We build stacking plants to order, each for a single customer. Several now handle concrete blocks and metal ingots in lots too heavy for the robots we can buy, so we need our own four-axis palletizing robot arm.

1. Volume: 12 a year.
2. Payload 4,000 kg, gripper included, at 4,600 mm from the turning centre to the flange centre. Loads measure up to 1.6 m square.
3. At 4.0 m from the centre, the flange face must work from 300 to 2,500 mm above the floor. The load stays level throughout.
4. Turning range ±180° at the base and at least ±270° at the flange.
5. Speeds with full load: 20°/s at the base, 0.7 m/s lifting at 3.5 m, 40°/s at the flange.
6. Apart from the arm over its working area, nothing that turns may sweep outside a 2.0 m radius.
7. Mass at most 18 t, lifted in one piece by crane.
8. Existing foundations have sixteen M36 anchors on a 1,616 mm circle, at ±5° and ±15° from each diagonal.
9. Existing grippers need sixteen M20 threads on a 400 mm circle, a 160 mm pilot and a 20 mm dowel. They take 6 bar air by 12 mm hose, and an M23 plug with 24 V, 8 A and 16 signals.
10. Supply is 400 V three-phase, from a separate cabinet. All lines plug in at one place on the base.
11. Indoors in abrasive dust, IP54, two shifts, 30 lifts an hour for ten years.
12. Losing power must not drop the load. Running into the end of travel, loaded and at full speed, must not damage the structure.
13. Any motor or moving cable must be replaceable on site with the arm standing.

Our shop turns, mills, grinds, cuts, bends, welds and assembles. Local suppliers cover casting, forging, gear cutting, heat treatment, springs, rubber, plastics and painting.

## Design

## What 4 t at 4.6 m asks

The payload weighs 39.2 kN. At full reach it tips the turning joint with 39.2 × 4.6 = 180 kN m. Thirty lifts an hour for ten two-shift years is over a million load changes, so fatigue governs the arm.

The shoulder stands 730 ahead of the turning axis and 1,700 high. The flange hangs 330 ahead of the wrist pivot. Between them lie a 1,190 lower arm and a 2,400 forearm.

## Where the weight goes

| Choice | Taken | Rejected, and why |
|---|---|---|
| Forearm drive | At the shoulder, through a crank and link | At the elbow: reducer and three motors are 1.3 t there, 15 kN m more on the lower arm |
| Level flange | Two rods and a bell crank | Powered wrist tilt: a fifth drive holding 39.2 × 0.33 = 12.9 kN m all day |
| Lower-arm balance | Spring cylinder | Counterweight: 29 kN m on a 1.2 m tail is 2.5 t plus the tail, which uses up the margin under 18 t |
| Turning joint | Crossed-roller ring, 1,044 track | Reducer's own bearings: a much smaller circle for 180 kN m |

The forearm keeps a counterweight, because the crank already has a tail to carry it. Its corner sweeps 1.71 m; the shoulder motors sweep 1.74 m.

## An elbow that must not straighten

Crank, link, lower arm and forearm tail form a 1,190 parallelogram. With the forearm level and the lower arm upright, the payload pulls 94 / 1.19 = 79 kN through the link. As the elbow straightens, the link's lever vanishes. I stop the elbow at 160°, where the lever is 1,190 × sin 20° = 407 mm and the pull is 230 kN. The arm's own weight brings it to an estimated 290 kN.

That limit sets the reach. With the flange 320 ahead of the wrist pivot it would be 730 + 3,542 + 320 = 4,592 mm, and the missing 8 mm would need 161.8° and 10% more pull. Instead, the wrist holds the flange 330 ahead of its pivot: 730 + 3,542 + 330 = 4,602 mm, for 3% more force in the levelling rods.

The link's middle is 151 × 110 and bows 88 off the line of pull: 290 kN gives 18 MPa of tension plus 63 of bending. Its necks run into the eyes with R150. The elbow turns on a 32228 taper pair, because the link pulls outside it and loads the near bearing most.

From the payload alone, the upper levelling rod carries 12.9 / 0.505 = 26 kN with the forearm level. With the forearm 120° down its lever falls to 276 mm, and the force rises to 47 kN.

## Torque, axis by axis

Spur stages feed cycloidal reducers; 80% efficiency is assumed.

| Axis | Needed | Motors and ratio | Rated / peak, kN m |
|---|---|---|---|
| 1 turret | No steady load; reaches 20°/s in about 0.5 s at peak | 1 × 15 kW, 521 | 39.6 / 93 |
| 2 lower arm | Payload 47 kN m; about 79 with the links, less 29 from the spring | 3 × 15 kW, 505 | 110 / 271 |
| 3 forearm | Payload 94 kN m; about 89 after balancing | 3 × 15 kW, 505 | 110 / 271 |
| 4 flange | 4 kN m to turn a 1.6 m load to 40°/s in 0.3 s | 1 × 7.5 kW, 259 | 9 / 22.5 |

With the forearm level, lifting at 0.7 m/s asks 1,405 rpm and about 73 N m of each axis-3 motor, inside its 1,500 rpm and 95 N m. Near the floor axis 2 needs 20 × 0.7 / 0.56 = 25°/s, so it must get a faster spur stage, for which it has torque to spare. Its reducer's rating and its stops must be worked out for that speed. Three 70 kg motors are easier to change than one large one, and one spare type serves seven places.

Each shoulder carrier has fifteen M24 screws on a 500 circle. Peak torque asks 271 / 0.25 = 1,084 kN of friction from about 4,500 kN of clamping, a coefficient of 0.24. Bare steel gives about 0.15, so a diamond-coated shim goes between. Six 25 mm dowels hold each shoulder reducer's case at 227 MPa of shear.

On axis 1 the ring alone carries the turret. Its worst turret bolt sees 4 × 180 / (23 × 0.956) = 33 kN from the payload, well under an M20's preload. The reducer stands on a 5 mm plate, which passes peak torque at 33 MPa yet gives axially, so it doesn't fight the ring.

## Castings for twelve robots a year

Welded boxes would put weld toes where the load cycles. Printed moulds make hollow castings without core boxes, and thick corners cost no extra tooling. Flat links come from split patterns with 1.5° draft.

| Pieces | Material | Process |
|---|---|---|
| Turret, lower arm, forearm halves, wrist, counterweight, balancer head | Cast steel | Printed sand, milled |
| Crank, drive link, bell crank, rods, anchor | Cast steel | Split pattern, milled |
| Base, gear pan, motor pedestal, balancer barrel | Ductile iron | Printed sand, milled |
| Shoulder covers | Ductile iron | Split pattern, milled |
| Gears | 42CrMo4, tempered | Turned or milled, hobbed last |
| Pins, bearing spacers | 42CrMo4 | Turned, ground |
| Plain sleeves, caps, washers | C45 | Turned |
| Tool flange | C45 | Flame-cut, milled |
| Connector box, lids, outlet plate | S235 | Laser-cut, bent where needed |
| Box and panel gaskets, cable plugs | NBR | Laser-cut |

The payload puts about 70 MPa into the forearm beam's weakest plain section. Its bolted root is worse, an estimated 140 MPa per lift, so the walls thicken and end in an R30 fillet.

Bought: reducers, motors with brakes and encoders, slewing ring, bearings, seals and connectors. The turret and shoulder reducers are built to order.

## Stops that crumple

At 22°/s and full reach the payload alone carries 6.2 kJ; with the arm it is about 9 kJ. The turret's lug throws a lever against a soft aluminium slug, which squashes. On axes 2 and 3, polyurethane buffers take a touch. Round them, pairs of mild-steel sleeves bear 2 × 880 mm² × 235 MPa = 413 kN, then fold. Slugs and sleeves are replaced after a crash.

## Lines through a turning deck

Eighteen lines rise through a 130 mm bore on axis 1 and twist there. Those of axes 2 and 3 end at a connector on each cheek, so the twisting length comes out without opening a shoulder cover. Power, encoder, air and tool lines continue through loops at shoulder and elbow. Slit rubber plugs take cables from the side. Air and signals end beside the wrist, and the gripper's own loop takes the flange's turn.

## Building it and getting back in

Base, ring, axis-1 reducer and turret go together first, then the gear case. The far shoulder reducer goes into its cheek, lower arm, crank and link drop between the cheeks as one unit, and the near reducer closes in from outside. Balancer, forearm, wrist, rods and counterweight follow. Each pinion leaves with its motor: 104 mm through 110, 88 through 100, 66 through 70.

## Check against the brief

| Need | Verdict |
|---|---|
| 1. 12 a year | Met: no piece needs volume tooling |
| 2. 4,000 kg at 4,600 mm | Met on drive torque, 89 of 110 kN m at axis 3, and on reach, 4,602 mm. Fatigue strength under that load is not shown yet |
| 3. Height at 4.0 m, level | Met: floor level to 2,840 mm |
| 4. Ranges | Met: ±180°, ±360° |
| 5. Speeds | Turning met: 22°/s and 45°/s. Lifting met with the forearm level, 0.84 m/s; missed below about 900 mm, where axis 2 limits a vertical lift to 0.56 m/s at 300 mm |
| 6. 2.0 m sweep | Met: 1.74 m |
| 7. 18 t, one lift | Met: 15 t nominal, 16.3 t by summing pieces; to be weighed. Four hoist points |
| 8, 9. Foundation, gripper | Met: sixteen 39 mm holes on 1,616 mm, ±5° and ±15° from each diagonal; sixteen M20 on 400 mm, 160 mm pilot, 20 mm dowel; 12 mm air union, M23 socket with 19 contacts for 8 A |
| 10. Supply, one connection place | Met: four sockets, air union and tool socket share one panel on the base |
| 11. IP54, ten years | Open: the balancer's rod runs in a bare bronze bush and needs a wiper against the dust. Lives of bearings, reducers and springs have to be worked out; IP54 is to be tested |
| 12. Power loss, end stops | Every motor has a spring-applied brake; holding and crash energy to be tested. Missed on axis 4: the flange has no mechanical stop, so only the controller guards the gripper's lines. A torn air line could drop the load, so a geared limit switch must also cut axis 4's drive and set its brake. How the flange turns it, and how its wires reach the cabinet, has to be worked out |
| 13. Site replacement | Met for access; holding on two brakes while a shoulder motor is out is to be tested |

Fatigue is the main risk. I estimate about 190 MPa at the link's necks and 180 MPa at the turret cheeks' rear corners; both need strain gauges on the first robot. Before release, the cast steel's grade must be fixed and its fatigue limit set against these figures; where it falls short, the section must grow. The sleeves will not stop a loaded arm falling far with its brakes released, so it must be slung before brake work. Slings get forgotten, so a timer on the brake board frees the brakes of axes 2 and 3 for only 0.1 s at each press, however long the button is held. It is set before the first lift, and the pulse is lengthened only as far as a test under full load allows.

Not yet in the model that follows:

- Axis 4 limit switch and its wires: hold up release
- Axis 2 gears, reducer and stops: hold up release
- Wiper on the balancer's rod: holds up release
- Cast steel's grade, checked for fatigue: holds up release

design.py (build123d, millimetres) builds the pieces and their assembly, and ends with product, the parts list, where each made piece names the folder of its shop programs. Its other words: bodies: what moves as one, the first standing still; joins: how the copies of a body hold; joints: a tree, each at 0 in the pose drawn; stops: copies that meet at the end of a range; loops: pins that close a linkage; couples: gears, screws, belts and cables; followers: pushed along until they touch; springs: their two ends; cables: drawn only; order: each copy with the way it comes from, and how far; show: about six seconds of the product at work; stands: false if it is held, hung or bolted down; mounted: what a wall, door or bench holds; pushed: stays until it is moved on; carries: the load of its use; yearly: how many are made in a year; spec: the ratings, loads, sizes and flows of such a product; drives: what moves each axis; tools: tool points with their payload. Part 1 of 6:

FILE: design.py
"""Four-axis palletizing robot, 4000 kg at 4600 mm: a turret, a lower arm, a crank-driven forearm and a wrist that two rods keep level."""

from collections import defaultdict
from functools import cache
from math import acos, asin, atan2, cos, degrees, hypot, pi, radians, sin, sqrt, tan
from typing import NamedTuple

from build123d import *


UP, DOWN, AHEAD, BACK, NEAR, FAR = (0, 0, 1), (0, 0, -1), (1, 0, 0), (-1, 0, 0), (0, -1, 0), (0, 1, 0)
PITCH = {3: 0.5, 4: 0.7, 5: 0.8, 6: 1, 8: 1.25, 10: 1.5, 12: 1.75, 16: 2, 20: 2.5, 24: 3, 36: 4, 40: 1.5, 45: 3}  # M40 and M45 are fine threads
CLEARANCE = {3: 3.4, 4: 4.5, 5: 5.5, 6: 6.6, 8: 9, 10: 11, 12: 13.5, 16: 17.5, 20: 22, 24: 26, 36: 39}  # ISO 273, medium
COUNTERBORE = {8: 15, 10: 18, 12: 20, 16: 26, 20: 33, 24: 40}  # DIN 974-1
DRAFT = 1.5
LEAD_IN = 1  # chamfer at the mouth of each seat and the end of each shaft
EDGE_BREAK = 0.5  # chamfer at the mouth of a hole that a hand meets
BRUSHED = 0.3  # the same on the cut edge of a sheet
SLIP = 0.03  # comes off a pin or spigot that slides into its hole
PRESS = 0.06  # goes onto a cap, bush or pin that is pressed into its hole
DOWEL_OVER = 0.02  # a hardened dowel pin of class m6 is this much over its size
BUSH_PRESS, RUNNING = 0.03, 0.1  # goes onto a bronze bush, whose bore closes by nearly as much; comes off what runs in it
RUBBER_GRIP = 1  # goes onto a rubber plug or bush
REAM_STOCK = 0.3
BACKLASH = 0.2


class Holes(NamedTuple):
    """Like holes that start at the points `at`. kind: "drill", "ream" or "tap"; depth is that of the full diameter or thread; sink, the countersink's diameter."""
    at: list
    along: tuple
    d: float
    depth: float
    kind: str = "drill"
    sink: float = 0
    pitch: float = 0

    @property
    def lead(self):
        return self.pitch or PITCH[self.d]

    @property
    def drill(self):
        return round(self.d - (self.lead if self.kind == "tap" else REAM_STOCK if self.kind == "ream" else 0), 1)

    @property
    def drilled(self):
        return self.depth + (3 * self.lead if self.kind == "tap" else 0)


class Recess(NamedTuple):
    """Like round recesses with flat floors. cored: the hole that is there before; spigot: what is left standing in the middle; fit: it is a seat, and has a lead-in."""
    at: list
    along: tuple
    d: float
    depth: float
    cored: float = 0
    fit: bool = False
    spigot: float = 0


def polar(radius, angle, z=0, about=(0, 0)):
    return (about[0] + radius * cos(radians(angle)), about[1] + radius * sin(radians(angle)), z)


def circle_of(d, count, z, start=0, about=(0, 0)):
    return [polar(d / 2, start + 360 * k / count, z, about) for k in range(count)]


def level(points, z):
    return [(p[0], p[1], z) for p in points]


def through(at, along, size, depth, mouth=0):
    """mouth: the diameter at which its edge is broken."""
    return Holes(at, along, CLEARANCE[size], depth, sink=mouth and mouth + 2 * EDGE_BREAK)


def sunk(at, along, size, depth=0):
    """Counterbores that take a socket head."""
    return Recess(at, along, COUNTERBORE[size], depth or size + 2)


def seen(frame, feature):
    """The same holes or recesses, from the frame in which they are given into that of the piece."""
    plane = Plane(frame)
    along = plane.from_local_coords(feature.along) - plane.origin
    return feature._replace(at=[tuple(plane.from_local_coords(p)) for p in feature.at], along=tuple(round(v) for v in along))


def near(x, y, z):
    """A frame whose z points to the near side and whose y points up, as the links are drawn."""
    return Pos(x, y, z) * Rot(90, 0, 0)


def far(x, y, z):
    return Pos(x, y, z) * Rot(0, 0, 180) * Rot(90, 0, 0)


# ---------------------------------------------------------------- linkage
SHOULDER_X, SHOULDER_Z = 730, 1700  # axes 2 and 3
LOWER_ARM, FOREARM, CRANK = 1190, 2400, 1190
ANCHOR = (-820, 350)  # rear rod's eyes, from shoulder and from elbow
EAR = (610, 505)  # upper rod's eyes, from elbow and from wrist pivot
WRIST_OUT, WRIST_DROP = 330, 505  # flange, from the wrist pivot
ELBOW_Z, WRIST_X, LINK_X = SHOULDER_Z + LOWER_ARM, SHOULDER_X + FOREARM, SHOULDER_X - CRANK
ANCHOR_X, ANCHOR_Z = SHOULDER_X + ANCHOR[0], SHOULDER_Z + ANCHOR[1]
ARM_RANGE, CRANK_RANGE, SPREAD = (-45, 90), (-15.5, 120), 70  # of axes 2 and 3, and how far apart they may be
# Where each link lies across the robot, and all widths
OUTPUT_Y, CHEEK_IN, CHEEK_SEAT, CHEEK_OUT = 500, 510, 600, 650
FOIL_D, FOIL_THICK = 580, 0.2  # a diamond-coated shim under each shoulder carrier trebles the friction of its bolts
LINK_FACE = OUTPUT_Y - FOIL_THICK
CRANK_Y, LINK_Y, BALANCER_Y, BELL_Y, ANCHOR_Y = -435, -252, 170, 352.5, 595


# ---------------------------------------------------------------- bought units
def tight(d):
    """What a bearing's ring is pressed by: m5 to n5 on a shaft, N7 in a bore."""
    return 0.02 if d < 85 else 0.03 if d < 150 else 0.05


class Bearing(NamedTuple):
    name: str
    bore: float
    outside: float
    width: float
    grams: float
    cone: float = 0  # B and C of ISO 355: the widths of a taper bearing's inner and outer ring
    cup: float = 0

    @property
    def journal(self):
        return round(self.bore + tight(self.bore), 2)

    @property
    def seat(self):
        return round(self.outside - tight(self.outside), 2)

    @property
    def floating_seat(self):
        """G7: the outer ring slides in."""
        return self.outside + 0.02

    @property
    def recess(self):
        """How far a taper bearing's inner ring stands back from the back of its outer ring."""
        return self.width - self.cone


ROD_BEARING = Bearing("taper roller bearing 30210", 50, 90, 21.75, 540, 20, 17)
PIVOT_BEARING = Bearing("taper roller bearing 30216", 80, 140, 28.25, 1650, 26, 22)
LINK_BEARING = Bearing("taper roller bearing 33120", 100, 165, 52, 4300, 52, 40)
ELBOW_BEARING = Bearing("taper roller bearing 32028", 140, 210, 45, 5250, 45, 34)
FOREARM_BEARING = Bearing("taper roller bearing 32228", 140, 250, 71.75, 14000, 68, 58)
CRANK_BEARING = Bearing("sealed spherical roller bearing 23032 C3", 160, 240, 60, 9700)
HUB_BEARING = Bearing("ball bearing 61848 C3", 240, 300, 28, 4500)
IDLER_BEARING = Bearing("double-row ball bearing 3208 C3", 40, 80, 30.2, 590)
PINION_BEARING = Bearing("ball bearing 6207 C3", 35, 72, 17, 290)
COVER_BEARING = Bearing("ball bearing 6210 C3", 50, 90, 20, 460)
WRIST_BEARING = Bearing("ball bearing 6208 C3", 40, 80, 18, 370)
ROD_SEAL, PIVOT_SEAL, LINK_SEAL, ELBOW_SEAL, FOREARM_SEAL = (65, 90, 10), (95, 140, 13), (130, 165, 13), (160, 210, 12), (220, 250, 15)  # DIN 3760: shaft, bore, width
PIVOT_SEALS = {"Rod": ROD_SEAL, "Pivot": PIVOT_SEAL, "Link": LINK_SEAL, "Elbow": ELBOW_SEAL, "Forearm": FOREARM_SEAL}  # their lips look outward: old grease and air lift them and go out, and dirt stays out
FOOT_SEAL, LID_SEAL = (180, 210, 12), (165, 190, 13)  # at both ends of axis 1's hollow input shaft


class Motor(NamedTuple):
    """A square servo; z = 0 is its flange's face, the shaft points to -z and the plugs to +x."""
    name: str
    side: float
    length: float
    pilot: float
    screw_circle: float
    shaft: float
    key: float  # DIN 6885 width; all are 8 high
    stator: float
    stator_bore: float
    cap: float
    plug_z: float
    torque: float
    peak: float
    kilograms: float


# Three main motors share each of axes 2 and 3. Their air gaps, 135 across and 200 long, bear 13 kPa with the payload far out and 16 at the rated torque.
MAIN_MOTOR = Motor("AC servo motor 400 V 15 kW 95 N m 1500 rpm, 2000 at most, with shaft oil seal, 24 V brake and absolute encoder", 210, 380, 200, 235, 42, 12, 192, 136, 112, 330, 95, 224, 70)
WRIST_MOTOR = Motor("AC servo motor 400 V 7.5 kW 48 N m 1500 rpm, 2000 at most, with shaft oil seal, 24 V brake and absolute encoder", 180, 300, 114.3, 200, 35, 10, 144, 89, 78, 175, 48, 119, 38)
MOTOR_FLANGE, MOTOR_SHAFT, MOTOR_SPIGOT, KEY_LENGTH, KEY_PROUD, MOTOR_CORNER = 22, 80, 4, 56, 3, 14
MOTOR_SEAL_HIGH, MOTOR_SEAL_WIDE, MOTOR_SEAL_Z = 11, 8, 5  # DIN 3760 form A; its lip looks at the gearbox, and keeps the oil from winding and brake
PLUG_D, PLUG_OUT, PLUG_DROP, ENCODER_CAP_HIGH, ENCODER_PLUG_D, ENCODER_PLUG_OUT = 34, 42, 40, 52, 22, 12


class Reducer(NamedTuple):
    """A two-stage cycloidal reducer; z = 0 is its carrier's output face, and the input is at +z."""
    ratio: int
    rated: float  # kN m; it bears 2.5 times as much in speeding up
    rpm: float  # of the output, at which that rating holds
    length: float
    carrier: float
    cheek: float  # thickness of each half of the carrier
    pins: float
    crank_circle: float
    eccentric: float
    shaft: float
    sun: float
    hollow: float
    pilot: float
    bolt_circle: float
    bolt: int
    case: list  # outside of the case: diameter, z
    hub: list  # outside of the input shaft above the sun gear

    @property
    def name(self):
        return f"{'hollow ' * bool(self.hollow)}cycloidal reducer {self.ratio}:1, {self.rated} kN m at {self.rpm} rpm"


# Their ratings go with the pin circle squared and the discs' thickness, which is 62, 100 and 30. The two large ones are built to order.
TURRET_REDUCER = Reducer(71, 60, 3.7, 255, 600, 62, 670, 380, 90, 180, 200, 150, 200, 500, 24, [(750, 10), (750, 230), (820, 240), (820, 300)],
                         [(HUB_BEARING.journal, 290), (HUB_BEARING.journal, 452), (170 - SLIP, 452), (170 - SLIP, 492), (LID_SEAL[0], 492), (LID_SEAL[0], 513)])
SHOULDER_REDUCER = Reducer(87, 110, 3.5, 330, 600, 62, 670, 378, 120, 70, 126, 0, 200, 500, 24, [(750, 10), (750, 100), (860, 100), (860, 145), (750, 145), (750, 285), (720, 295), (720, 330)],
                           [(180, 366), (180, 391), (60 - SLIP, 391), (60 - SLIP, 445), (COVER_BEARING.journal, 445), (COVER_BEARING.journal, 465)])
WRIST_REDUCER = Reducer(81, 9, 7.5, 149, 320, 42, 356, 190, 54, 40, 48, 0, 100, 260, 16,
                        [(483, 4), (483, 57), (400, 57), (400, 149)], [(100, 205), (100, 227), (50 - SLIP, 227), (50 - SLIP, 264), (WRIST_BEARING.journal, 264), (WRIST_BEARING.journal, 282)])
SPIGOT = 6  # height of a carrier's pilot
CARRIER_ANGLES = [post + step for post in (60, 180, 300) for step in (-22, -11, 0, 11, 22)]
CARRIER_SUNK, THROW, PLANET_THICK, MAIN_BEARING_IN = 32, 4, 24, 26
CARRIER_CAP = (COUNTERBORE[24], 7)  # a sealing cap over each carrier screw keeps the oil out of its hole, and off the friction faces
O_RINGS = {"Reducer": (668, 5), "Cover": (112, 4), "Neck": (82, 4), "Wrist": (400, 4), "Rod cap": (85, 3)}  # bore, cord
O_RING_GROOVE, O_RING_ROOM = (6.6, 3.7), 3.1  # width and depth for the 5 cord; height for the 4 cord
GROOVE_D = O_RINGS["Reducer"][0] + 2 * O_RINGS["Reducer"][1]  # the oil presses from inside, so the ring lies against the groove's outer wall
PILOT_DEEP = MOTOR_SPIGOT + 1


def ring_step(at, along, name, play=0.2, cored=0):
    """A step that takes an O-ring under a lid or flange."""
    bore, cord = O_RINGS[name]
    return Recess(at, along, bore + 2 * cord + play, O_RING_ROOM, cored)


def motor_ring_step(seats, name, cored=0):
    """The same in the floor of a motor's pilot."""
    return ring_step([(x, y, z - PILOT_DEEP) for x, y, z in seats], DOWN, name, cored=cored)._replace(depth=round(MOTOR_SPIGOT + O_RING_ROOM - PILOT_DEEP, 1))


def oil_port(at, along, depth):
    """For a taper plug DIN 906, which seals in its thread."""
    return Holes(at, along, 12, depth, "tap", pitch=1.5)


def lifting(at, along, size):
    """Threads for swivel hoist rings, which come out once the load is set down."""
    return Holes(at, along, size, round(1.75 * size), "tap", size + 2 * EDGE_BREAK)


def carrier_bolts(unit, z):
    return [polar(unit.bolt_circle / 2, angle, z) for angle in CARRIER_ANGLES]


def motor_screws(motor, z, about=(0, 0), turn=0):
    return circle_of(motor.screw_circle, 4, z, 45 + turn, about)


def motor_holes(motor):
    return through(motor_screws(motor, MOTOR_FLANGE), DOWN, 12, MOTOR_FLANGE + 1)


SHAFT_END = Holes([(0, 0, -MOTOR_SHAFT)], UP, 12, 32, "tap")  # DIN 332-D
SPHERE_D, BARREL_ROLLER, BARREL_ROLLERS, BARREL_LEAN = 220, 18, 26, 7.5
ROLLERS, ROLLER_LEAN, RING_ROLLER, RING_ROLLERS, RING_STEP = 18, 14, 30, 72, 5
ROD_END_EYE, ROD_END_BALL, ROD_END_SHANK, ROD_END_NUT = (112, 30), (66, 35), (45, 185, 107), (70, 22.5)  # ISO 12240-4, size 50: shank M45 x 3, its length and that of its thread
BUFFER, BUFFER_STUD, GLAND_BORE, SOCKET_FLANGE, SOCKET_DEEP, BARB_LONG = (50, 50), (12, 37), 32, 5, 20, 28
WASHERS = {6: (6.4, 12, 1.6), 12: (13, 24, 2.5)}  # ISO 7089: bore, outside, thickness
EARTH_TONGUE, EARTH_BARREL, EARTH_LONG = 1.5, 7, 27
POWER_CABLE, WRIST_CABLE, SIGNAL_CABLE, TOOL_LINE, CABLE_HOLE, PORT_D = 20, 16, 8, 12, 50, 48
BUNDLE = [(WRIST_CABLE, -11, 0), (SIGNAL_CABLE, 14, 0), (TOOL_LINE, 3, 13), (TOOL_LINE, 3, -13)]  # to the wrist: power, encoder, the tool's air and its cable; each one's size and place
PAIR = [(WRIST_CABLE, -6, 0), (SIGNAL_CABLE, 10, 0)]  # those that go on to the motor


# ---------------------------------------------------------------- base
FOOT_D, FOOT_HIGH, FOOT_FRONT, FOOT_REAR, FOOT_SIDE, RELIEF_WIDE, RELIEF_HIGH = 1720, 60, 812, -757, 776, 370, 10
BASE_TOP, RING_Z, BASE_FLOOR, DECK_Z = 696, 690, 483, 783
BASE_OPENING, FLOOR_OPENING, FLOOR_UNDER = 990, 800, 438
BASE_WALL = [(1380, 0), (1484, 0), (1480, 58), (1310, 292), (1274, 292), (1252, BASE_TOP), (BASE_OPENING, BASE_TOP), (BASE_OPENING, 640), (1150, 640), (1170, 625), (1175, BASE_FLOOR),
             (FLOOR_OPENING, BASE_FLOOR), (FLOOR_OPENING, FLOOR_UNDER), (1178, FLOOR_UNDER), (1186, 280), (1376, 50)]
# The slewing ring alone carries the turret. The reducer stands on a plate that is stiff in torsion but gives 0.3 under 20 kN; it is dialled true to the ring before it is screwed down
PLATE_D, PLATE_THICK, PLATE_DRAIN = 884, 5, polar(260, 120)
PLATE_Z, PLATE_BOLTS = BASE_FLOOR - PLATE_THICK, circle_of(850, 24, 0)
BASE_DRAIN = (0, 636, 350)  # a hose leads to it from the bottom of the reducer
# The turret's front lug swings a lever over against one of two soft aluminium slugs, and is stopped 1 degree past either end of its range
# A slug bears the drive's rated torque. Full speed at full reach brings 9 kJ, which squash it by 26 mm with 240 to 450 kN, while the lever (450 MPa) turns on by 13 degrees.
# With the lever thrown over, a spent slug is unscrewed through the window.
LEVER_X, LEVER_Z, LEVER_THICK, LEVER_HUB, LEVER_TIP, LEVER_LONG, LEVER_SWING, LEVER_PLAY, LEVER_PIN = -492, 578, 60, 82, 52, 200, 28, 4, (30, 160)
LEVER_LEDGE, LEVER_LEDGE_Z, LEVER_WASHER, LEVER_FLOAT = [(-466, 85, 10), (-520, 205, 10), (-570, 205), (-612, 60)], 520, (LEVER_PIN[0] + 0.2, 42, 2.5), 1
LEVER_PIN_DEEP = LEVER_PIN[1] + 0.3  # the slewing ring lies over the pin and keeps it in
LEVER_TAPER = degrees(asin((LEVER_HUB - LEVER_TIP) / 2 / LEVER_LONG))
LEVER_FLANK = LEVER_SWING - LEVER_TAPER
SLUG, SLUG_OUT, SLUG_STUD = (46, 70), 115, (10, 35)  # diameter and length; how far along the lever's flank it stands


def by_flank(side, along, off):
    """A point beside the lever at one end of its swing: along its flank, and square off it."""
    x, y, _ = polar(along, LEVER_FLANK, 0, polar(LEVER_HUB / 2 + off, LEVER_FLANK + 90))
    return LEVER_X - x, side * y


SLUG_SEATS = [Holes([(*by_flank(side, SLUG_OUT, SLUG[1]), LEVER_Z + LEVER_THICK / 2)], polar(1, side * (90 - LEVER_FLANK)), SLUG_STUD[0], 22, "tap") for side in (1, -1)]
HOME_D, HOME_1, HOME_2, HOME_3, HOME_4 = 12, (611, 140), 538, (200, 30), (-375, 28)  # each axis is zeroed by a gauge in two reamed holes


def homing(at, along, depth=20):
    return Holes([at], along, HOME_D, depth, "ream", HOME_D + 2)


BASE_RIBS, BASE_RIB_FOOT, BASE_RIB_HEAD = (45, 90, 135, 225, 270, 315), (705, 768, 56), (640, 664, 44)  # from radius, to radius, width
DUCT_WIDE, DUCT_HIGH, DUCT_WALL, DUCT_MOUTH, DUCT_MOUTH_Z, DUCT_CORNER = 390, 245, 32, (280, 140), 135, 20
NOSE, NOSE_HIGH, NOSE_WIDE = 817, 183, 260
RING_OUT, RING_TRACK, RING_IN, RING_HIGH, RING_OUTER_BOLTS, RING_INNER_BOLTS, RING_BOLT_COUNT = 1190, 1044, 890, 88, 1124, 956, 24  # slewing ring
ANCHOR_BOLTS = [polar(808, corner + step, FOOT_HIGH) for corner in (45, 135, 225, 315) for step in (-15, -5, 5, 15)]  # for M36 floor anchors
ANCHOR_SEATS = Recess(ANCHOR_BOLTS, DOWN, 70, 2)
BOX_SCREWS, EARTH_SCREW = [(y, z) for y in (-170, 170) for z in (50, 200)], (170, 125)
BOX_HOLES = [*BOX_SCREWS, EARTH_SCREW]
# The bare base is lifted by four hoist rings in the slewing ring's threads.
BASE_CUTS = dict(
    ring_seat=Recess([(0, 0, BASE_TOP)], DOWN, RING_OUT + 0.1, BASE_TOP - RING_Z, cored=BASE_OPENING, fit=True),
    plate_seat=Recess([(0, 0, BASE_FLOOR)], DOWN, PLATE_D + 8, PLATE_THICK, cored=FLOOR_OPENING),
    anchors=through(ANCHOR_BOLTS, DOWN, 36, FOOT_HIGH + 4, CLEARANCE[36] + 2 * ANCHOR_SEATS.depth),
    ring=Holes(circle_of(RING_OUTER_BOLTS, RING_BOLT_COUNT, RING_Z, 7.5), DOWN, 20, 56, "tap"),
    plate=Holes(level(PLATE_BOLTS, PLATE_Z), DOWN, 16, PLATE_Z - FLOOR_UNDER + 4, "tap"),
    lever=Holes([(LEVER_X, 0, RING_Z)], DOWN, LEVER_PIN[0], LEVER_PIN_DEEP, "ream", LEVER_PIN[0] + 2),
    far_slug=SLUG_SEATS[0],
    near_slug=SLUG_SEATS[1],
    drain=oil_port([BASE_DRAIN], NEAR, 51),
    home=homing(polar(*HOME_1, BASE_TOP), DOWN),
    box=Holes([(FOOT_REAR, y, z) for y, z in BOX_HOLES], AHEAD, 10, 23, "tap"))

# ---------------------------------------------------------------- connector box
SHEET, BEND_R, BOX_WIDE = 3, 3, 440
BOX_GASKET, BOX_GAP, PANEL_GASKET, PANEL_GAP = 3, WASHERS[12][2], 2, WASHERS[6][2]  # washers in the gaskets' holes set the gaps, and bear the screws
BOX_REAR, BOX_FRONT, BOX_STEP, BOX_NOSE = -932, FOOT_REAR - BOX_GAP, -770, -674
BOX_BOTTOM, BOX_LEDGE, BOX_SHOULDER, BOX_TOP = 9, 250, 394, 511
ROOF_LINE = [(BOX_REAR, BOX_TOP), (BOX_STEP, BOX_TOP), (BOX_STEP, BOX_SHOULDER), (BOX_NOSE, BOX_SHOULDER), (BOX_NOSE, BOX_LEDGE + SHEET)]  # outside, clockwise
FLOOR_LINE = [(BOX_NOSE, BOX_LEDGE), (BOX_FRONT, BOX_LEDGE), (BOX_FRONT, BOX_BOTTOM), (BOX_REAR, BOX_BOTTOM)]
BOX_INSIDE = BOX_WIDE - 2 * SHEET
FRAME_X, FRAME_THICK, FRAME_RIM, PANEL_THICK = -892, 6, 20, 4  # the connectors stand back in the box
FRAME_HIGH, FRAME_Z = BOX_TOP - BOX_BOTTOM - 2 * SHEET, (BOX_TOP + BOX_BOTTOM) / 2
PANEL_SCREWS, PANEL_EARTH = [(x, y) for x in (-206, 206) for y in (-237, -79, 79, 237)], (-170, -20)
SOCKET_AT, SOCKET_CUT, SOCKET_SCREWS = [(x, DUCT_MOUTH_Z - FRAME_Z) for x in (-116, -58, 0, 58)], (36, 112), (32, 130)  # size 24B bulkhead housings
BULKHEAD_AT, BULKHEAD_HOLE = [(116, DUCT_MOUTH_Z - FRAME_Z + rise) for rise in (25, -25)], 20.5  # for the tool's air and its cable
HOOD, HOOD_X, HOOD_WALL, HOOD_FOOT, HOOD_EAR = (128, 296, 87), -834, 3, 18, 8
HOOD_GASKET, HOOD_GAP, HOOD_GASKET_WIDE = 6, 4, 7
HOOD_SCREWS = [(x, y) for x in (-45, 45) for y in (-157, 157)]
HOOD_HOLE = 3.6  # ISO 273, coarse, for a printed piece's shrinkage
BOARD, BOARD_Y, BOARD_THICK, STANDOFF = (100, 200), -25, 1.6, 10
BOARD_TERMINALS = (28, -7, -32)  # x of those for the supply, the brakes and the encoders
CELL_AT = (-30, 60)  # plus pin of the CR123 holder, from which its two holes are measured
CELL_HOLDER_SCREWS = [(CELL_AT[0], CELL_AT[1] - y) for y in (10.4, 27.4)]
BOARD_SCREWS = [(x, y) for x in (-45, 45) for y in (-95, 0, 95)]
GROMMET_Y, GROMMET_HOLE = 115, 32
# The motors are counted: axis 1, axis 4, three of axis 2, three of axis 3. The lines of each: power, encoder, and to the wrist two more.
TO_WRIST, CABLE_AZIMUTHS, LANES = 1, {0: 225, 2: 90, 3: 45, 4: 135, 5: 270, 6: 180, 7: 315}, (46, 28)  # in the tube they lie round the wrist's bundle; radii of power and encoder cables
HARNESS = [(k, line) for k in CABLE_AZIMUTHS for line in (0, 1)] + [(TO_WRIST, line) for line in range(len(BUNDLE))]


def cable_d(k, line):
    return BUNDLE[line][0] if k == TO_WRIST else (POWER_CABLE, SIGNAL_CABLE)[line]


def cable_entry(k, line):
    """y and z at which it leaves its socket and enters the base. The first power socket serves axes 1 and 4, the second axis 2, the third axis 3."""
    if line > 1:
        return -BULKHEAD_AT[line - 2][0], FRAME_Z + BULKHEAD_AT[line - 2][1]
    socket, row = divmod(k + 1, 3)
    return (-SOCKET_AT[3][0] + (8, -8)[k % 2], DUCT_MOUTH_Z - 42 + 20 * (k // 2)) if line else (-SOCKET_AT[socket][0], DUCT_MOUTH_Z + 34 * (row - 1) - 17 * (socket == 0))


def cable_lane(k, line):
    return BUNDLE[line][1:] if k == TO_WRIST else polar(LANES[line], CABLE_AZIMUTHS[k])[:2]


# ---------------------------------------------------------------- turret
RIM_D, RIM_TOP, RIM_EDGE, SKIRT_BOTTOM, GUSSETS, GUSSET_THICK, PAN_SEAT, DECK_TOP, DECK_UNDER = 1510, 828, 4, 643, 16, 22, 885, 880, 775
DECK = [(338, 790), (338, PAN_SEAT), (480, PAN_SEAT), (484, DECK_TOP), (1030, DECK_TOP), (1120, RIM_TOP), (RIM_D - 2 * RIM_EDGE, RIM_TOP), (RIM_D, RIM_TOP - RIM_EDGE), (RIM_D, DECK_Z), (1332, DECK_Z),
        (1332, SKIRT_BOTTOM), (1284, SKIRT_BOTTOM), (1284, 790), (1050, 790), (1048, DECK_UNDER), (680, DECK_UNDER), (678, 790)]
GUSSET = [(660, 645), (668, 645), (748, 775), (748, DECK_Z), (660, DECK_Z)]
REAR_LUG, FRONT_LUG, FRONT_LUG_RIB = (-755, -655, 40, SKIRT_BOTTOM), (647, 750, 50, 605), (692, 706, 53, 605)  # from x, to x, half width, bottom
STRIKER = [(FRONT_LUG[1], FRONT_LUG[2], 4), (FRONT_LUG[0] + 22, FRONT_LUG[2], 50), (FRONT_LUG[0], FRONT_LUG[2] - 19, 8)]  # the front lug rolls on the lever's flank with an R50 shoulder
BOWL_D, BOWL_WALL, BOWL_TOP, CHEEK_REAR, CHEEK_D, CHEEK_RECESS_D, CHEEK_SEAT_D = 1424, 40, 957, 63, 1140, 1034, 1000
BOWL_SIDE = [(CHEEK_REAR, 950), (BOWL_D / 2 - 1, 950), (BOWL_D / 2 - 1, 975), (927, 1162), (CHEEK_REAR, 1162)]
BOWL_FLARE, BOWL_ROOM_FLARE = [(0, 950), (BOWL_D, 950), (BOWL_D, BOWL_TOP), (2290, 1165), (0, 1165)], [(0, 900), (1344, 900), (1344, 995), (2180, 1200), (0, 1200)]
BOWL_ROOM = [(0, 900), (672, 900), (672, 995), (909, 1200), (0, 1200)]
CHEEK_WEB = [(CHEEK_REAR, 1155), (900, 1155), (900, 1712), (95, 1712), (CHEEK_REAR, 1680)]
# Each cheek stands on the deck, and runs out into it round its rear corner, which holds it down against the load.
HEEL_R, HEEL_CORNER, HEEL_END, HEEL_FALL = 35, 40, 280, [(615, RIM_TOP), (BOWL_D / 2 - 6, RIM_TOP)]
CHEEK_POCKET = [(100, 997, 8), (380, 997), (455, 1020), (720, 1205), (720, 1672), (100, 1672, 8)]
CHEEK_CORE, CHEEK_CORE_WIDE, CHEEK_CORE_DEEP = ((200, 581), (262, 560)), 40, 150  # middle and front end of a slot that cores each cheek's foot out from below
BOWL_DISH, BOWL_DISH_DEEP = (660, 790, 1100, 1160, 25), 20  # inside the bowl, it thins each cheek where the bowl meets it
POST_CORE, POST_CORE_D, POST_CORE_DEEP = (-516, 468), 40, 70  # from below, where the far post meets two walls
RIM_PADS = [(22, 62, 24), (62, 160, 10)]  # from angle, to angle, height
STOP_X, STOP_Y = 135, 418  # where the stops of axis 2 begin
FAR_WALL, FAR_WALL_OUT = [(-500, RIM_TOP), (200, RIM_TOP), (200, 1800), (-235, 1800), (-500, 1560)], 555
FAR_RECESS, FAR_RECESS_DEEP = [(-370, 1130, 60), (55, 1130, 60), (55, 1520, 20), (-370, 1520, 20)], 12
REAR_WALL, REAR_WALL_FROM, REAR_WALL_SWEEP = [(1290, RIM_TOP), (BOWL_D, RIM_TOP), (BOWL_D, 1425), (1350, 1425), (1350, 1160, 90), (1290, 1070, 20)], 126, 68
TRUNNION = (-680, 1711)
POST_IN, POST_OUT = 283, 350  # faces of both posts, from the balancer's middle
NEAR_POST = [(-744, RIM_TOP), (-600, RIM_TOP), (-600, 1452), (-545, 1517), (-545, 1740), (-620, 1830, 40), (-755, 1830, 40), (-755, 971), (-744, 956)]
FAR_POST = [(-560, RIM_TOP), (-510, RIM_TOP), (-510, 1720), (-620, 1830, 40), (-755, 1830, 40), (-755, 1180)]
POST_FOOT = [(-720, RIM_TOP), (-648, RIM_TOP), (-648, 930), (-720, 905)]
ANCHOR_LAP, ANCHOR_PAD = 35, (-215, 30, 1540, 1790)
ANCHOR_SCREWS, ANCHOR_DOWELS = [(x, y) for x in (-85, 0, 85) for y in (-300, -470)], [(-85, -385), (85, -385)]
CASE_BOLTS, CASE_BOLT_COUNT, COVER_BOLTS, COVER_BOLT_COUNT = 810, 24, 948, 16
TURRET_CASE_BOLTS, TURRET_CASE_COUNT, PAN_BOLTS, PAN_BOLT_COUNT = 756, 18, 410, 8
CABLE_WAY_R, CABLE_WAY_D, CABLE_WAYS = 406, 34, (250, 270, 290)
CASE_ANGLES = [angle for angle in range(0, 360, 360 // CASE_BOLT_COUNT) if not 250 < angle < 290] + [260, 280]
# The case goes in on its spigot alone and is screwed down. The dowels, which alone bear the drive's peak torque, follow from outside, in holes reamed through flange and cheek together.
# They are drawn out by their threads, and three screws then jack the case off.
CASE_DOWELS, CASE_DOWEL = [polar(CASE_BOLTS / 2, angle) for angle in (7.5, 52.5, 127.5, 172.5, 217.5, 322.5)], (25, 70)
CASE_JACKS = [polar(CASE_BOLTS / 2, angle) for angle in (97.5, 232.5, 337.5)]
RING_BOLTS = [(x, y, z) for x, y, z in circle_of(RING_INNER_BOLTS, RING_BOLT_COUNT, DECK_TOP, 7.5) if x < STOP_X or y < STOP_Y]  # none under the rear stop, where no driver reaches
RING_GREASE = polar(RING_INNER_BOLTS / 2, 105, DECK_TOP)
SEAT_Z = CHEEK_SEAT - OUTPUT_Y  # the cheek's seat, from the reducer's output face
TRUNNION_D, TRUNNION_FLANGE, TRUNNION_THICK, TRUNNION_SCREWS, TRUNNION_SUNK = 82, 140, 14, 110, 3
NEAR_DRIVE, FAR_DRIVE = near(SHOULDER_X, -OUTPUT_Y, SHOULDER_Z), far(SHOULDER_X, OUTPUT_Y, SHOULDER_Z)
NEAR_TRUNNION, FAR_TRUNNION = near(TRUNNION[0], BALANCER_Y - POST_OUT, TRUNNION[1]), far(TRUNNION[0], BALANCER_Y + POST_OUT, TRUNNION[1])
MOTOR_AZIMUTH = 250
# The whole robot hangs from a spreader by four hoist rings round its centre of gravity: M36 on the cheeks (6.7 t each) and M24 on the posts (1.5 t each)
HOIST_X, HOIST_Y, HOIST_Z, HOIST_PAD = SHOULDER_X - 55, 553, SHOULDER_Z + 558, (100, 96)
# Each cheek carries the connector at which the harness, which twists in axis 1, meets the leads of that cheek's three motors, which lie still
JUNCTIONS = {axis: Location(Plane((260, side * CHEEK_IN, 1090), x_dir=AHEAD, z_dir=(0, -side, 0))) for axis, side in ((2, 1), (3, -1))}
JUNCTION_FOOT, JUNCTION_BODY, JUNCTION_HOOD, JUNCTION_GLAND = (140, 120, 8), (140, 92, 100), (132, 90, 96), 20
JUNCTION_HOLES = through([(i * 55.5, j * 53, JUNCTION_FOOT[2]) for i in (-1, 1) for j in (-1, 1)], DOWN, 6, JUNCTION_FOOT[2])
JUNCTION_ROWS, HOOD_ROWS, JUNCTION_PITCH = (34, 74), (18, -22), 30  # the glands for power and for encoder cables
CHEEK_CUTS = dict(
    bore=Recess([(0, 0, SEAT_Z)], DOWN, SHOULDER_REDUCER.case[0][0] + 0.1, 40, cored=742, fit=True),
    case=Holes([polar(CASE_BOLTS / 2, angle, SEAT_Z) for angle in CASE_ANGLES], DOWN, 20, 40, "tap"),
    dowels=Holes(level(CASE_DOWELS, SEAT_Z), DOWN, CASE_DOWEL[0], CASE_DOWEL[1] / 2 + 2, "ream"),
    cover=Holes(circle_of(COVER_BOLTS, COVER_BOLT_COUNT, SEAT_Z, 11.25), DOWN, 16, 32, "tap"),
    cables=Holes([polar(CABLE_WAY_R, angle, SEAT_Z) for angle in CABLE_WAYS], DOWN, CABLE_WAY_D, 94, sink=CABLE_WAY_D + 2))
POST_CUTS = dict(
    face=Recess([(0, 0, 0)], DOWN, TRUNNION_FLANGE + 3, TRUNNION_SUNK),
    bore=Holes([(0, 0, -TRUNNION_SUNK)], DOWN, TRUNNION_D, 72, "ream", TRUNNION_D + 2),
    screws=Holes(circle_of(TRUNNION_SCREWS, 4, -TRUNNION_SUNK, 45), DOWN, 12, 24, "tap"))
TURRET_CUTS = dict(
    ring_seat=Recess([(0, 0, DECK_UNDER)], UP, 1060, DECK_Z - DECK_UNDER, spigot=RING_IN - 0.1, fit=True),
    case_seat=Recess([(0, 0, DECK_UNDER)], UP, TURRET_REDUCER.case[-1][0] + 2, DECK_Z - DECK_UNDER, cored=678),
    pan_seat=Recess([(0, 0, PAN_SEAT)], DOWN, 350, 10, cored=338, fit=True),
    ring_heads=sunk(RING_BOLTS, DOWN, 20),
    case_heads=sunk(circle_of(TURRET_CASE_BOLTS, TURRET_CASE_COUNT, DECK_TOP), DOWN, 16),
    ring=through(RING_BOLTS, DOWN, 20, 100),
    case=through(circle_of(TURRET_CASE_BOLTS, TURRET_CASE_COUNT, DECK_TOP), DOWN, 16, 100),
    pan=Holes(circle_of(PAN_BOLTS, PAN_BOLT_COUNT, PAN_SEAT, MOTOR_AZIMUTH + 22.5), DOWN, 16, 34, "tap"),
    drains=Holes([polar(620, angle, RIM_TOP) for angle in (25, 155, 205, 335)], DOWN, 9, 42),
    home_1=homing(polar(*HOME_1, RIM_TOP), DOWN, 42),
    home_2=homing((SHOULDER_X, CHEEK_OUT + RIM_PADS[1][2], SHOULDER_Z + HOME_2), NEAR, 154),
    anchor=Holes([(ANCHOR_X + x, ANCHOR_Y - ANCHOR_LAP, ANCHOR_Z + y) for x, y in ANCHOR_SCREWS], NEAR, 20, 56, "tap"),
    dowels=Holes([(ANCHOR_X + x, ANCHOR_Y - ANCHOR_LAP, ANCHOR_Z + y) for x, y in ANCHOR_DOWELS], NEAR, 25, 32, "ream", 27),
    grease=Holes([RING_GREASE], DOWN, 8, 100),
    nipple=Holes([RING_GREASE], DOWN, 10, 10, "tap", pitch=1),
    cheek_lifting=lifting([(HOIST_X, side * HOIST_Y, HOIST_Z) for side in (-1, 1)], DOWN, 36),
    post_lifting=lifting([(TRUNNION[0], BALANCER_Y + side * (POST_IN + POST_OUT) / 2, NEAR_POST[5][1]) for side in (-1, 1)], DOWN, 24),
    **{f"junction_{axis}": seen(frame, Holes(level(JUNCTION_HOLES.at, 0), DOWN, 6, 15, "tap")) for axis, frame in JUNCTIONS.items()},
    **{f"{side}_{name}": seen(frame, cut) for side, frame in (("near", NEAR_DRIVE), ("far", FAR_DRIVE)) for name, cut in CHEEK_CUTS.items()},
    **{f"{side}_post_{name}": seen(frame, cut) for side, frame in (("near", NEAR_TRUNNION), ("far", FAR_TRUNNION)) for name, cut in POST_CUTS.items()})


# ---------------------------------------------------------------- gears
# They are hobbed last, from steel that is tempered to 300 HB, so no quench bends them. At the motors' rated torque the flanks bear 500 MPa, those of the wrist 620.
class Gear(NamedTuple):
    module: float
    teeth: int
    z0: float
    z1: float

    @property
    def radius(self):
        return self.module * self.teeth / 2

    @property
    def tip(self):
        return self.module * (self.teeth + 2)

    @property
    def root(self):
        return self.module * (self.teeth - 2.5)


TURRET_PINION, IDLER, TURRET_WHEEL = Gear(4, 24, -167, -126), Gear(4, 72, 0, 37), Gear(4, 176, 0, 37)
SHOULDER_PINION, SHOULDER_WHEEL = Gear(4, 20, -81, -30), Gear(4, 116, 0, 47)
WRIST_PINION, WRIST_WHEEL = Gear(3, 20, -124, -90), Gear(3, 64, 0, 30)
IDLER_R = TURRET_WHEEL.radius + IDLER.radius
MOTOR_R = IDLER_R + IDLER.radius + TURRET_PINION.radius
MOTOR_CIRCLE_R, MOTOR_ANGLES, PLUG_ANGLES = SHOULDER_WHEEL.radius + SHOULDER_PINION.radius, (270, 150, 30), (270, 240, 210)
WRIST_MOTOR_AT, WRIST_MOTOR_Z = (WRIST_OUT + 60, -sqrt((WRIST_WHEEL.radius + WRIST_PINION.radius) ** 2 - 60 ** 2)), -100
# Each wheel: bore, bolt circle, bolts, their size
TURRET_HUB, SHOULDER_HUB, WRIST_HUB = (170, 205, 8, 12), (60, 140, 10, 16), (50, 76, 6, 10)
TURRET_PINION_SHAPE = [(42, -4), (66, -4), (66, -126), (TURRET_PINION.tip, -126), (TURRET_PINION.tip, -167), (45, -167), (45, -170), (PINION_BEARING.journal, -170), (PINION_BEARING.journal, -187),
                       (20, -187), (20, -173), (13.5, -173), (13.5, -84), (42, -84)]
SHOULDER_PINION_SHAPE = [(42, -4), (66, -4), (66, -30), (SHOULDER_PINION.tip, -30), (SHOULDER_PINION.tip, -81), (42, -81)]
WRIST_PINION_SHAPE = [(35, -4), (51, -4), (51, -90), (WRIST_PINION.tip, -90), (WRIST_PINION.tip, -124), (20, -124), (20, -110), (13.5, -110), (13.5, -84), (35, -84)]
KEYWAY_END, KEYWAY_PLAY = -76, 0.3
PINION_WASHER = [(13.5, 0), (56, 0), (56, 6), (13.5, 6)]
IDLER_SHAPE = [(IDLER_BEARING.seat, 0), (IDLER.tip, 0), (IDLER.tip, IDLER.z1), (72, IDLER.z1), (72, IDLER_BEARING.width + 3), (IDLER_BEARING.seat, IDLER_BEARING.width + 3)]
IDLER_PIN = [(0, -18), (40 + PRESS, -18), (40 + PRESS, 0), (50, 0), (50, 8), (IDLER_BEARING.journal, 8), (IDLER_BEARING.journal, 64), (0, 64)]
PINION_SEAT = PINION_BEARING.floating_seat  # the bearing is pressed onto its pinion on the bench, and its outer ring floats in the pan
PINION_CAP = [(0, -15), (100, -15), (100, 0), (PINION_SEAT + PRESS, 0), (PINION_SEAT + PRESS, 7.5), (62, 7.5), (62, -4), (0, -4)]

# ---------------------------------------------------------------- gear case of axis 1; z = 0 is its joint face, and the motor stands on +x
# Its joint faces are laid in flange sealant. The hollow input shaft runs in a seal at each end, so the cable tube stands dry in it.
CASE_Z, PAN_DEEP, PAN_FLOOR, PAN_WALL, LID_THICK, MOTOR_Z = 978, 48, 15, 22, 14, 1100
CASE_LOBES = [(0, 390), (IDLER_R, 178), (MOTOR_R, 80)]  # place along x, outside radius
PAN_NECK, PAN_HOLE, COLUMN_D, COLUMN_BORE, COLUMN_BOTTOM = 460, 280, 140, 110, -73
IDLER_BOSS_D, IDLER_BOSS_BOTTOM, IDLER_BOSS_TOP = 90, -80, 30
PAN_PLAY = 0.3  # of the milled spigot: the hub bearing centres the pan on the reducer's input before the screws are tightened
COLLAR_D, COLLAR_Z, PEDESTAL_PLATE, PEDESTAL_THICK, PEDESTAL_Z = 220, 57, 220, 28, MOTOR_Z - CASE_Z
TUBE_D, TUBE_WALL, TUBE_FROM, LID_NECK, LID_NECK_HIGH = 140, 5, 440, 230, 48
# The tube is turned all along; its seat centres it and its screwed flange holds it square, 5 clear of the input shaft
TUBE_SEAT, TUBE_FLANGE, TUBE_SCREWS = (142, 24), (182, 12), circle_of(162, 6, 0, 30)

TUBE_NECK = CASE_Z + LID_NECK_HIGH - TUBE_FROM  # from its foot to its flange
TUBE_LONG = TUBE_NECK + TUBE_FLANGE[1]
TUBE_TO, TUBE_BORE = TUBE_FROM + TUBE_LONG, TUBE_D - 2 * TUBE_WALL
TUBE_SHAPE = [(TUBE_BORE, 0), (TUBE_D, 0), (TUBE_D, TUBE_NECK - TUBE_SEAT[1] - 4), (TUBE_SEAT[0] - 2 * SLIP, TUBE_NECK - TUBE_SEAT[1]), (TUBE_SEAT[0] - 2 * SLIP, TUBE_NECK),
              (TUBE_FLANGE[0], TUBE_NECK), (TUBE_FLANGE[0], TUBE_LONG), (TUBE_BORE, TUBE_LONG)]
TUBE_HOLES = through(level(TUBE_SCREWS, TUBE_LONG), DOWN, 8, TUBE_FLANGE[1] + 1)
TUBE_PLUG, PLUG_LAYERS, PLUG_SLIT = 10, 3, 0.5  # the plugs at both ends of the harness are stacks of rubber sheet, slit so that the cables go in from the side
TUBE_GUARD = [(120, -14, 4), (139, -14, 4), (139, 0), (129.6, 0), (129.6, 25), (124, 25), (120, 18)]  # it keeps the cables off the tube's edge
LID_SCREWS = [polar(CASE_LOBES[0][1] - 11, angle) for angle in (35, 76, 118, 159, 201, 242, 284, 325)] + [polar(CASE_LOBES[1][1] - 11, angle, 0, (IDLER_R, 0)) for angle in (70, 110, 250, 290)]
LID_DOWEL = [polar(CASE_LOBES[0][1] - 11, 180)]  # it and the idler's pin locate the lid
PAN_CUTS = dict(
    spigot=Recess([(0, 0, PAN_SEAT - CASE_Z - SPIGOT)], UP, PAN_NECK + 10, SPIGOT, spigot=350 - PAN_PLAY, fit=True),
    hub_bearing=Recess([(0, 0, -PAN_DEEP)], DOWN, HUB_BEARING.seat, 33, cored=PAN_HOLE, fit=True),
    idler_face=Recess([(IDLER_R, 0, -PAN_DEEP + 2)], DOWN, 56, 2),
    idler_pin=Recess([(IDLER_R, 0, -PAN_DEEP)], DOWN, 40, 20, fit=True),
    heads=sunk(circle_of(PAN_BOLTS, PAN_BOLT_COUNT, -PAN_DEEP, 22.5), DOWN, 16),
    bolts=through(circle_of(PAN_BOLTS, PAN_BOLT_COUNT, -PAN_DEEP, 22.5), DOWN, 16, 55),
    pinion_bearing=Holes([(MOTOR_R, 0, -PAN_DEEP)], DOWN, PINION_SEAT, 28, "ream", PINION_BEARING.outside + 2),
    cap_lead_in=Holes([(MOTOR_R, 0, COLUMN_BOTTOM)], UP, PINION_BEARING.outside - 2, 4, sink=PINION_BEARING.outside + 2),
    lid=Holes(LID_SCREWS, DOWN, 8, 18, "tap"),
    dowel=Holes(LID_DOWEL, DOWN, 8, 14, "ream", 9),
    oil=oil_port([(0, -CASE_LOBES[0][1], -30)], FAR, PAN_WALL + 3))
PEDESTAL_CUTS = dict(
    pilot=Recess([(MOTOR_R, 0, PEDESTAL_Z)], DOWN, MAIN_MOTOR.pilot, PILOT_DEEP, cored=COLUMN_BORE - 8, fit=True),
    ring=motor_ring_step([(MOTOR_R, 0, PEDESTAL_Z)], "Cover", COLUMN_BORE - 8),
    idler_pin=Recess([(IDLER_R, 0, 0)], UP, 40.1, 18, fit=True),
    seal=Recess([(0, 0, 0)], UP, *LID_SEAL[1:], fit=True),
    shaft=Recess([(0, 0, LID_SEAL[2])], UP, LID_SEAL[0] + 5, 9),
    faces=Recess(level(LID_SCREWS, LID_THICK), DOWN, 16, 2),
    screws=through(level(LID_SCREWS, LID_THICK), DOWN, 8, LID_THICK + 2),
    column=Holes([(MOTOR_R, 0, 0)], UP, COLUMN_BORE, PEDESTAL_Z),
    tube=Holes([(0, 0, LID_NECK_HIGH)], DOWN, TUBE_SEAT[0], LID_NECK_HIGH + 4, "ream", TUBE_SEAT[0] + 2),
    motor=Holes(motor_screws(MAIN_MOTOR, PEDESTAL_Z, (MOTOR_R, 0)), DOWN, 12, PEDESTAL_THICK + 4, "tap"),
    dowel=Holes(LID_DOWEL, UP, 8, LID_THICK + 2, "ream", 9),
    oil=oil_port([(0, -330, LID_THICK)], DOWN, LID_THICK + 3),
    tube_screws=Holes(level(TUBE_SCREWS, LID_NECK_HIGH), DOWN, 8, 16, "tap"))

# ---------------------------------------------------------------- shoulder cover; z = 0 is the reducer's output face
COVER_FLANGE, COVER_DOME, COVER_TOP, COVER_PAD_Z, COVER_PAD, COVER_SKIN, OIL_WALL_Z = 135, 435, 465, 478, 220, 20, SHOULDER_REDUCER.length + 0.3
DOME_IN, TOP_IN = COVER_DOME - COVER_SKIN, COVER_TOP - COVER_SKIN
COVER_SHAPE = [(850, SEAT_Z), (992, SEAT_Z), (990, COVER_FLANGE, 3), (910, COVER_FLANGE, 4), (900, 388, 6), (812, COVER_DOME, 6), (614, COVER_DOME, 4), (610, COVER_TOP, 4), (0, COVER_TOP), (0, TOP_IN),
               (556, TOP_IN), (560, DOME_IN), (650, DOME_IN), (656, OIL_WALL_Z), (690, OIL_WALL_Z), (696, DOME_IN), (794, DOME_IN), (846, 384)]
GLAND_R, GLAND_ANGLES, OIL_PLUGS = 380, (294, 174, 6), [polar(294, angle) for angle in (90, 232)]
DRAIN_ANGLE, DRAIN_RIB = 260, [(340, 345), (430, 345), (430, 390), (398, DOME_IN + 5), (340, DOME_IN + 5)]  # the drain is drilled through a rib between the two walls
COVER_DRAIN, COVER_HOIST = [([polar(451, angle, 365)], polar(-1, angle)) for angle in (DRAIN_ANGLE, 90)]  # a like rib at the top takes a hoist ring
MOTOR_SEATS = [polar(MOTOR_CIRCLE_R, angle, COVER_PAD_Z) for angle in MOTOR_ANGLES]
COVER_LID, LID_SHEET, LID_CORNER = (180, 180), 6, 10
COVER_LID_SCREWS = [(x, y) for x in (-72, 72) for y in (-72, 72)]
COVER_CUTS = dict(
    spigot=Recess([(0, 0, SEAT_Z)], UP, SHOULDER_REDUCER.case[2][0] + 0.1, 48, cored=846, fit=True),
    pilots=Recess(MOTOR_SEATS, DOWN, MAIN_MOTOR.pilot, PILOT_DEEP, fit=True),
    motor_rings=motor_ring_step(MOTOR_SEATS, "Cover"),
    lid_ring=ring_step([(0, 0, COVER_PAD_Z)], DOWN, "Cover"),
    heads=sunk(circle_of(COVER_BOLTS, COVER_BOLT_COUNT, COVER_FLANGE, 11.25), DOWN, 16, 16),
    bolts=through(circle_of(COVER_BOLTS, COVER_BOLT_COUNT, COVER_FLANGE, 11.25), DOWN, 16, 38, COUNTERBORE[16]),
    pinions=Holes(MOTOR_SEATS, DOWN, 100, 68),
    bearing=Holes([(0, 0, COVER_PAD_Z - O_RING_ROOM)], DOWN, COVER_BEARING.seat, 33, "ream", COVER_BEARING.outside + 2),
    motors=Holes([p for seat, angle in zip(MOTOR_SEATS, MOTOR_ANGLES) for p in motor_screws(MAIN_MOTOR, COVER_PAD_Z, seat, angle)], DOWN, 12, 21, "tap"),
    lid=Holes(level(COVER_LID_SCREWS, COVER_PAD_Z), DOWN, 6, 13, "tap"),
    glands=Holes([polar(GLAND_R, angle, COVER_DOME) for angle in GLAND_ANGLES], DOWN, 40, 23, "tap"),
    oil=oil_port(level(OIL_PLUGS, COVER_TOP), DOWN, 55),
    lifting=lifting(*COVER_HOIST, 16),
    drain=oil_port(*COVER_DRAIN, 15),
    drain_way=Holes(*COVER_DRAIN, 10, 128))

# ---------------------------------------------------------------- pivots
ROD_EYE_D, ROD_EYE_WIDE, ROD_GAP, ROD_SEATS, ROD_SHOULDER, ROD_GRIP, ROD_HEAD = 136, 94, 5, (34, 48), 78, 75, (80, 10)
ROD_TRACK = ROD_GAP + ROD_SEATS[0] - ROD_BEARING.width  # from the face that carries the pin to its shoulder
ROD_STACK = ROD_GAP + ROD_EYE_WIDE - ROD_SEATS[1] + ROD_BEARING.width  # and to the washer
ROD_WASHER = [(17.5, 0), (65, 0), (65, 10), (17.5, 10)]
# The cap slides into the bearing's seat on a greased O-ring, and a set screw through the eye's rim reaches into its second groove. It is prised off by the step under its rim.
ROD_CAP_SPIGOT, ROD_CAP_SCREW = round(ROD_BEARING.seat - RUNNING, 2), (6, 25)
ROD_CAP_RING_Z, ROD_CAP_SCREW_Z, GROOVE_BREAK = -5, -14, 0.2
ROD_CAP = [(0, 6), (132, 6), (132, 2), (118, 2), (118, 0), (ROD_CAP_SPIGOT, 0), (ROD_CAP_SPIGOT, -22), (70, -22), (70, 2), (0, 2)]
ROD_CAP_GROOVES = [(O_RINGS["Rod cap"][0], ROD_CAP_RING_Z, 4), (84, ROD_CAP_SCREW_Z, 6.5)]  # diameter of the floor, middle, width
ELBOW_SEAT, ELBOW_SHOULDER, ELBOW_HEAD, ELBOW_COLLAR, ELBOW_END, ELBOW_SCREWS = 59, 190, (190, 36), (192, 8), 30, 90


class Eye(NamedTuple):
    """A boss with a seal and a taper bearing in a seat from each side."""
    d: float
    half: float
    bearing: Bearing
    seat: float
    shoulder: float

    @property
    def stack(self):
        """From its middle to the back of each inner ring."""
        return self.half - self.seat + self.bearing.width

    @property
    def between(self):
        """From one seat's floor to the other."""
        return 2 * (self.half - self.seat)


class Fork(NamedTuple):
    """Two cheeks round an eye. A stepped pin slides in from the near side, and a flanged cup, screwed to the far cheek, draws it up against the bearings."""
    eye: Eye
    slot: float
    half: float
    bore: float
    sunk: float
    screw_circle: float

    @property
    def flange(self):
        return self.screw_circle + 34


# At full reach the drive link pulls 290 kN: a static safety of 4 on the 32028 pair at the crank, and of 3.4 on the 33120 pair at the tail.
# It pulls outside the elbow's pair, so the near 32228 alone takes 330 kN, and 840 at the drive's peak torque; its static rating is 1000.
ELBOW_EYE, CRANK_EYE = Eye(330, 220, FOREARM_BEARING, 90, 214), Eye(280, 65, ELBOW_BEARING, ELBOW_SEAT, ELBOW_SHOULDER)
LINK_EYE, BEAM_EYE = Eye(220, 75, LINK_BEARING, 67, 148), Eye(194, 135, PIVOT_BEARING, 45, 124)
CUP_FLOOR, CUP_SCREWS, PLATE_SINK = 14, 50, 27
# The tail's far cheek takes half the link's pull, so its cup lies on a spot face, and the screws stand midway between bore and rim
TAIL_FORK, WRIST_FORK = Fork(LINK_EYE, 80, 120, LINK_SEAL[0], 3, 180), Fork(BEAM_EYE, 145, 290, PIVOT_SEAL[0], 32, 125)
ELBOW_HUB_D, ELBOW_HUB_HALF, ELBOW_STACK, WRIST_SLOT, WRIST_HALF = ELBOW_EYE.d, ELBOW_EYE.half, ELBOW_EYE.half + 2, WRIST_FORK.slot, WRIST_FORK.half
PIN_GAP = 1  # a pin ends short of its plate, so that the screws clamp the inner rings and their spacer


def head_seat(at, along, head, depth=0):
    return Recess(at, along, head[0] + 1, depth or head[1])


def fork_cuts(fork, frame):
    """frame: the eye's middle, with z to the near side."""
    floor = fork.sunk - fork.half
    cuts = dict(cup=Recess([(0, 0, -fork.half)], UP, fork.flange + 1, fork.sunk),
                near_bore=Holes([(0, 0, fork.half)], DOWN, fork.bore, fork.half - fork.slot + 5, "ream", fork.bore + 2),
                far_bore=Holes([(0, 0, floor)], UP, fork.bore, 5 - floor - fork.slot, "ream", fork.bore + 2),
                cup_screws=Holes(circle_of(fork.screw_circle, 4, floor, 45), UP, 12, 24, "tap"))
    return {name: seen(frame, cut) for name, cut in cuts.items()}


# ---------------------------------------------------------------- lower arm; origin on axis 2, y along the arm, z to the near side
ARM_HALF, ARM_SLOT, ARM_BOSS_D, ARM_BOSS_OUT, ARM_FAR_BOSS_D, ARM_EDGE = 300, 230, 490, 345, 444, 16
ARM_SIDE = [(-160, 0), (202, 0), (202, 985, 700), (238, 1140), (-236, 1110), (-160, 850, 1300)]
ARM_FORK = [(-165, 440), (-35, 960), (50, 960), (205, 530), (300, 530), (300, 1500), (-300, 1500), (-300, 440)]
ARM_ROOM = [(-130, 0), (172, 0), (172, 538, 100), (30, 932), (-13, 932), (-130, 464, 100)]
ARM_ROOM_HALF, FOOT_BARREL_D, FOOT_ROOM_D, FOOT_ROOT_R, FOOT_FLANGE_D, FOOT_FLANGE_THICK = 225, 500, 430, 230, 640, 75
ARM_PAD = [(8, 575), (68, 575), (104, 658, 12), (85, 686, 12), (17, 690, 12), (-24, 638, 12)]
ARM_REAR_PAD, ARM_NOTCH, ARM_NOTCH_Y = (-167, -150, 480, 612), [(-170, 220), (-118, 220), (-170, 300)], (470, 700)  # the notch clears the tail at full stretch
TONGUE, TONGUE_Z = [(-155, 250), (25, 250), (25, 559), (-155, 538)], (-497, -420)  # it meets the stops of axis 2
ARM_CABLE_ANGLE, ARM_CABLE_Z, SLOPE_HOLE, SLOPE_LOOKS = 245, 100, (-75, 800, -185), degrees(atan2(ARM_FORK[1][1] - ARM_FORK[0][1], ARM_FORK[1][0] - ARM_FORK[0][0])) + 90
FOOT_WAY = Location(Plane(polar(FOOT_BARREL_D / 2, ARM_CABLE_ANGLE, ARM_CABLE_Z), x_dir=DOWN, z_dir=polar(1, ARM_CABLE_ANGLE)))  # the cables' ways in and out, with z outward
SLOPE_WAY = Location(Plane(SLOPE_HOLE, x_dir=DOWN, z_dir=polar(1, SLOPE_LOOKS)))
BALANCER_TILT, LUG_REACH = 8, 1090
LUG = polar(LUG_REACH, -BALANCER_TILT, 0, (TRUNNION[0] - SHOULDER_X, TRUNNION[1] - SHOULDER_Z))[:2]
LUG_D, LUG_IN, LUG_OUT, LUG_HEAD, LUG_SCREWS = 140, 42, 85, (104, 12), 82
LUG_PIN, LUG_BORES = 50, (62, 45)  # the rod end's ball sits tight against the pin's shoulder, clear of both cast ears
STUB_FLANGE, STUB_SCREWS, STUB_SCREW_COUNT, STUB_SHOULDER = 280, 240, 12, 37
STUB_PILOT, STUB_PLAY = 200, 0.15  # the stub is dialled true to the axis in its milled seat, and then screwed tight
STUB_SHAPE = [(90, -10), (STUB_PILOT - STUB_PLAY, -10), (STUB_PILOT - STUB_PLAY, 0), (STUB_FLANGE, 0), (STUB_FLANGE, 28), (180, 28), (180, STUB_SHOULDER), (CRANK_BEARING.journal, STUB_SHOULDER),
              (CRANK_BEARING.journal, STUB_SHOULDER + CRANK_BEARING.width), (90, STUB_SHOULDER + CRANK_BEARING.width)]
LUG_FACE = LUG_OUT - BALANCER_Y - 2
ARM_HOISTS, ARM_HOIST_FLAT = [(0, LOWER_ARM + d / 2 - 2, side * 267) for d, side in ((ARM_BOSS_D, 1), (ARM_FAR_BOSS_D, -1))], 60  # on flats on top of both bosses
ARM_PAD_STEP = (-30, 15, 570, 618)
ELBOW_LOCK, ELBOW_LOCK_WAY = (0, LOWER_ARM + ARM_BOSS_D / 2, 325), (18, 118)  # a set screw under a plug keeps the elbow's shaft from turning
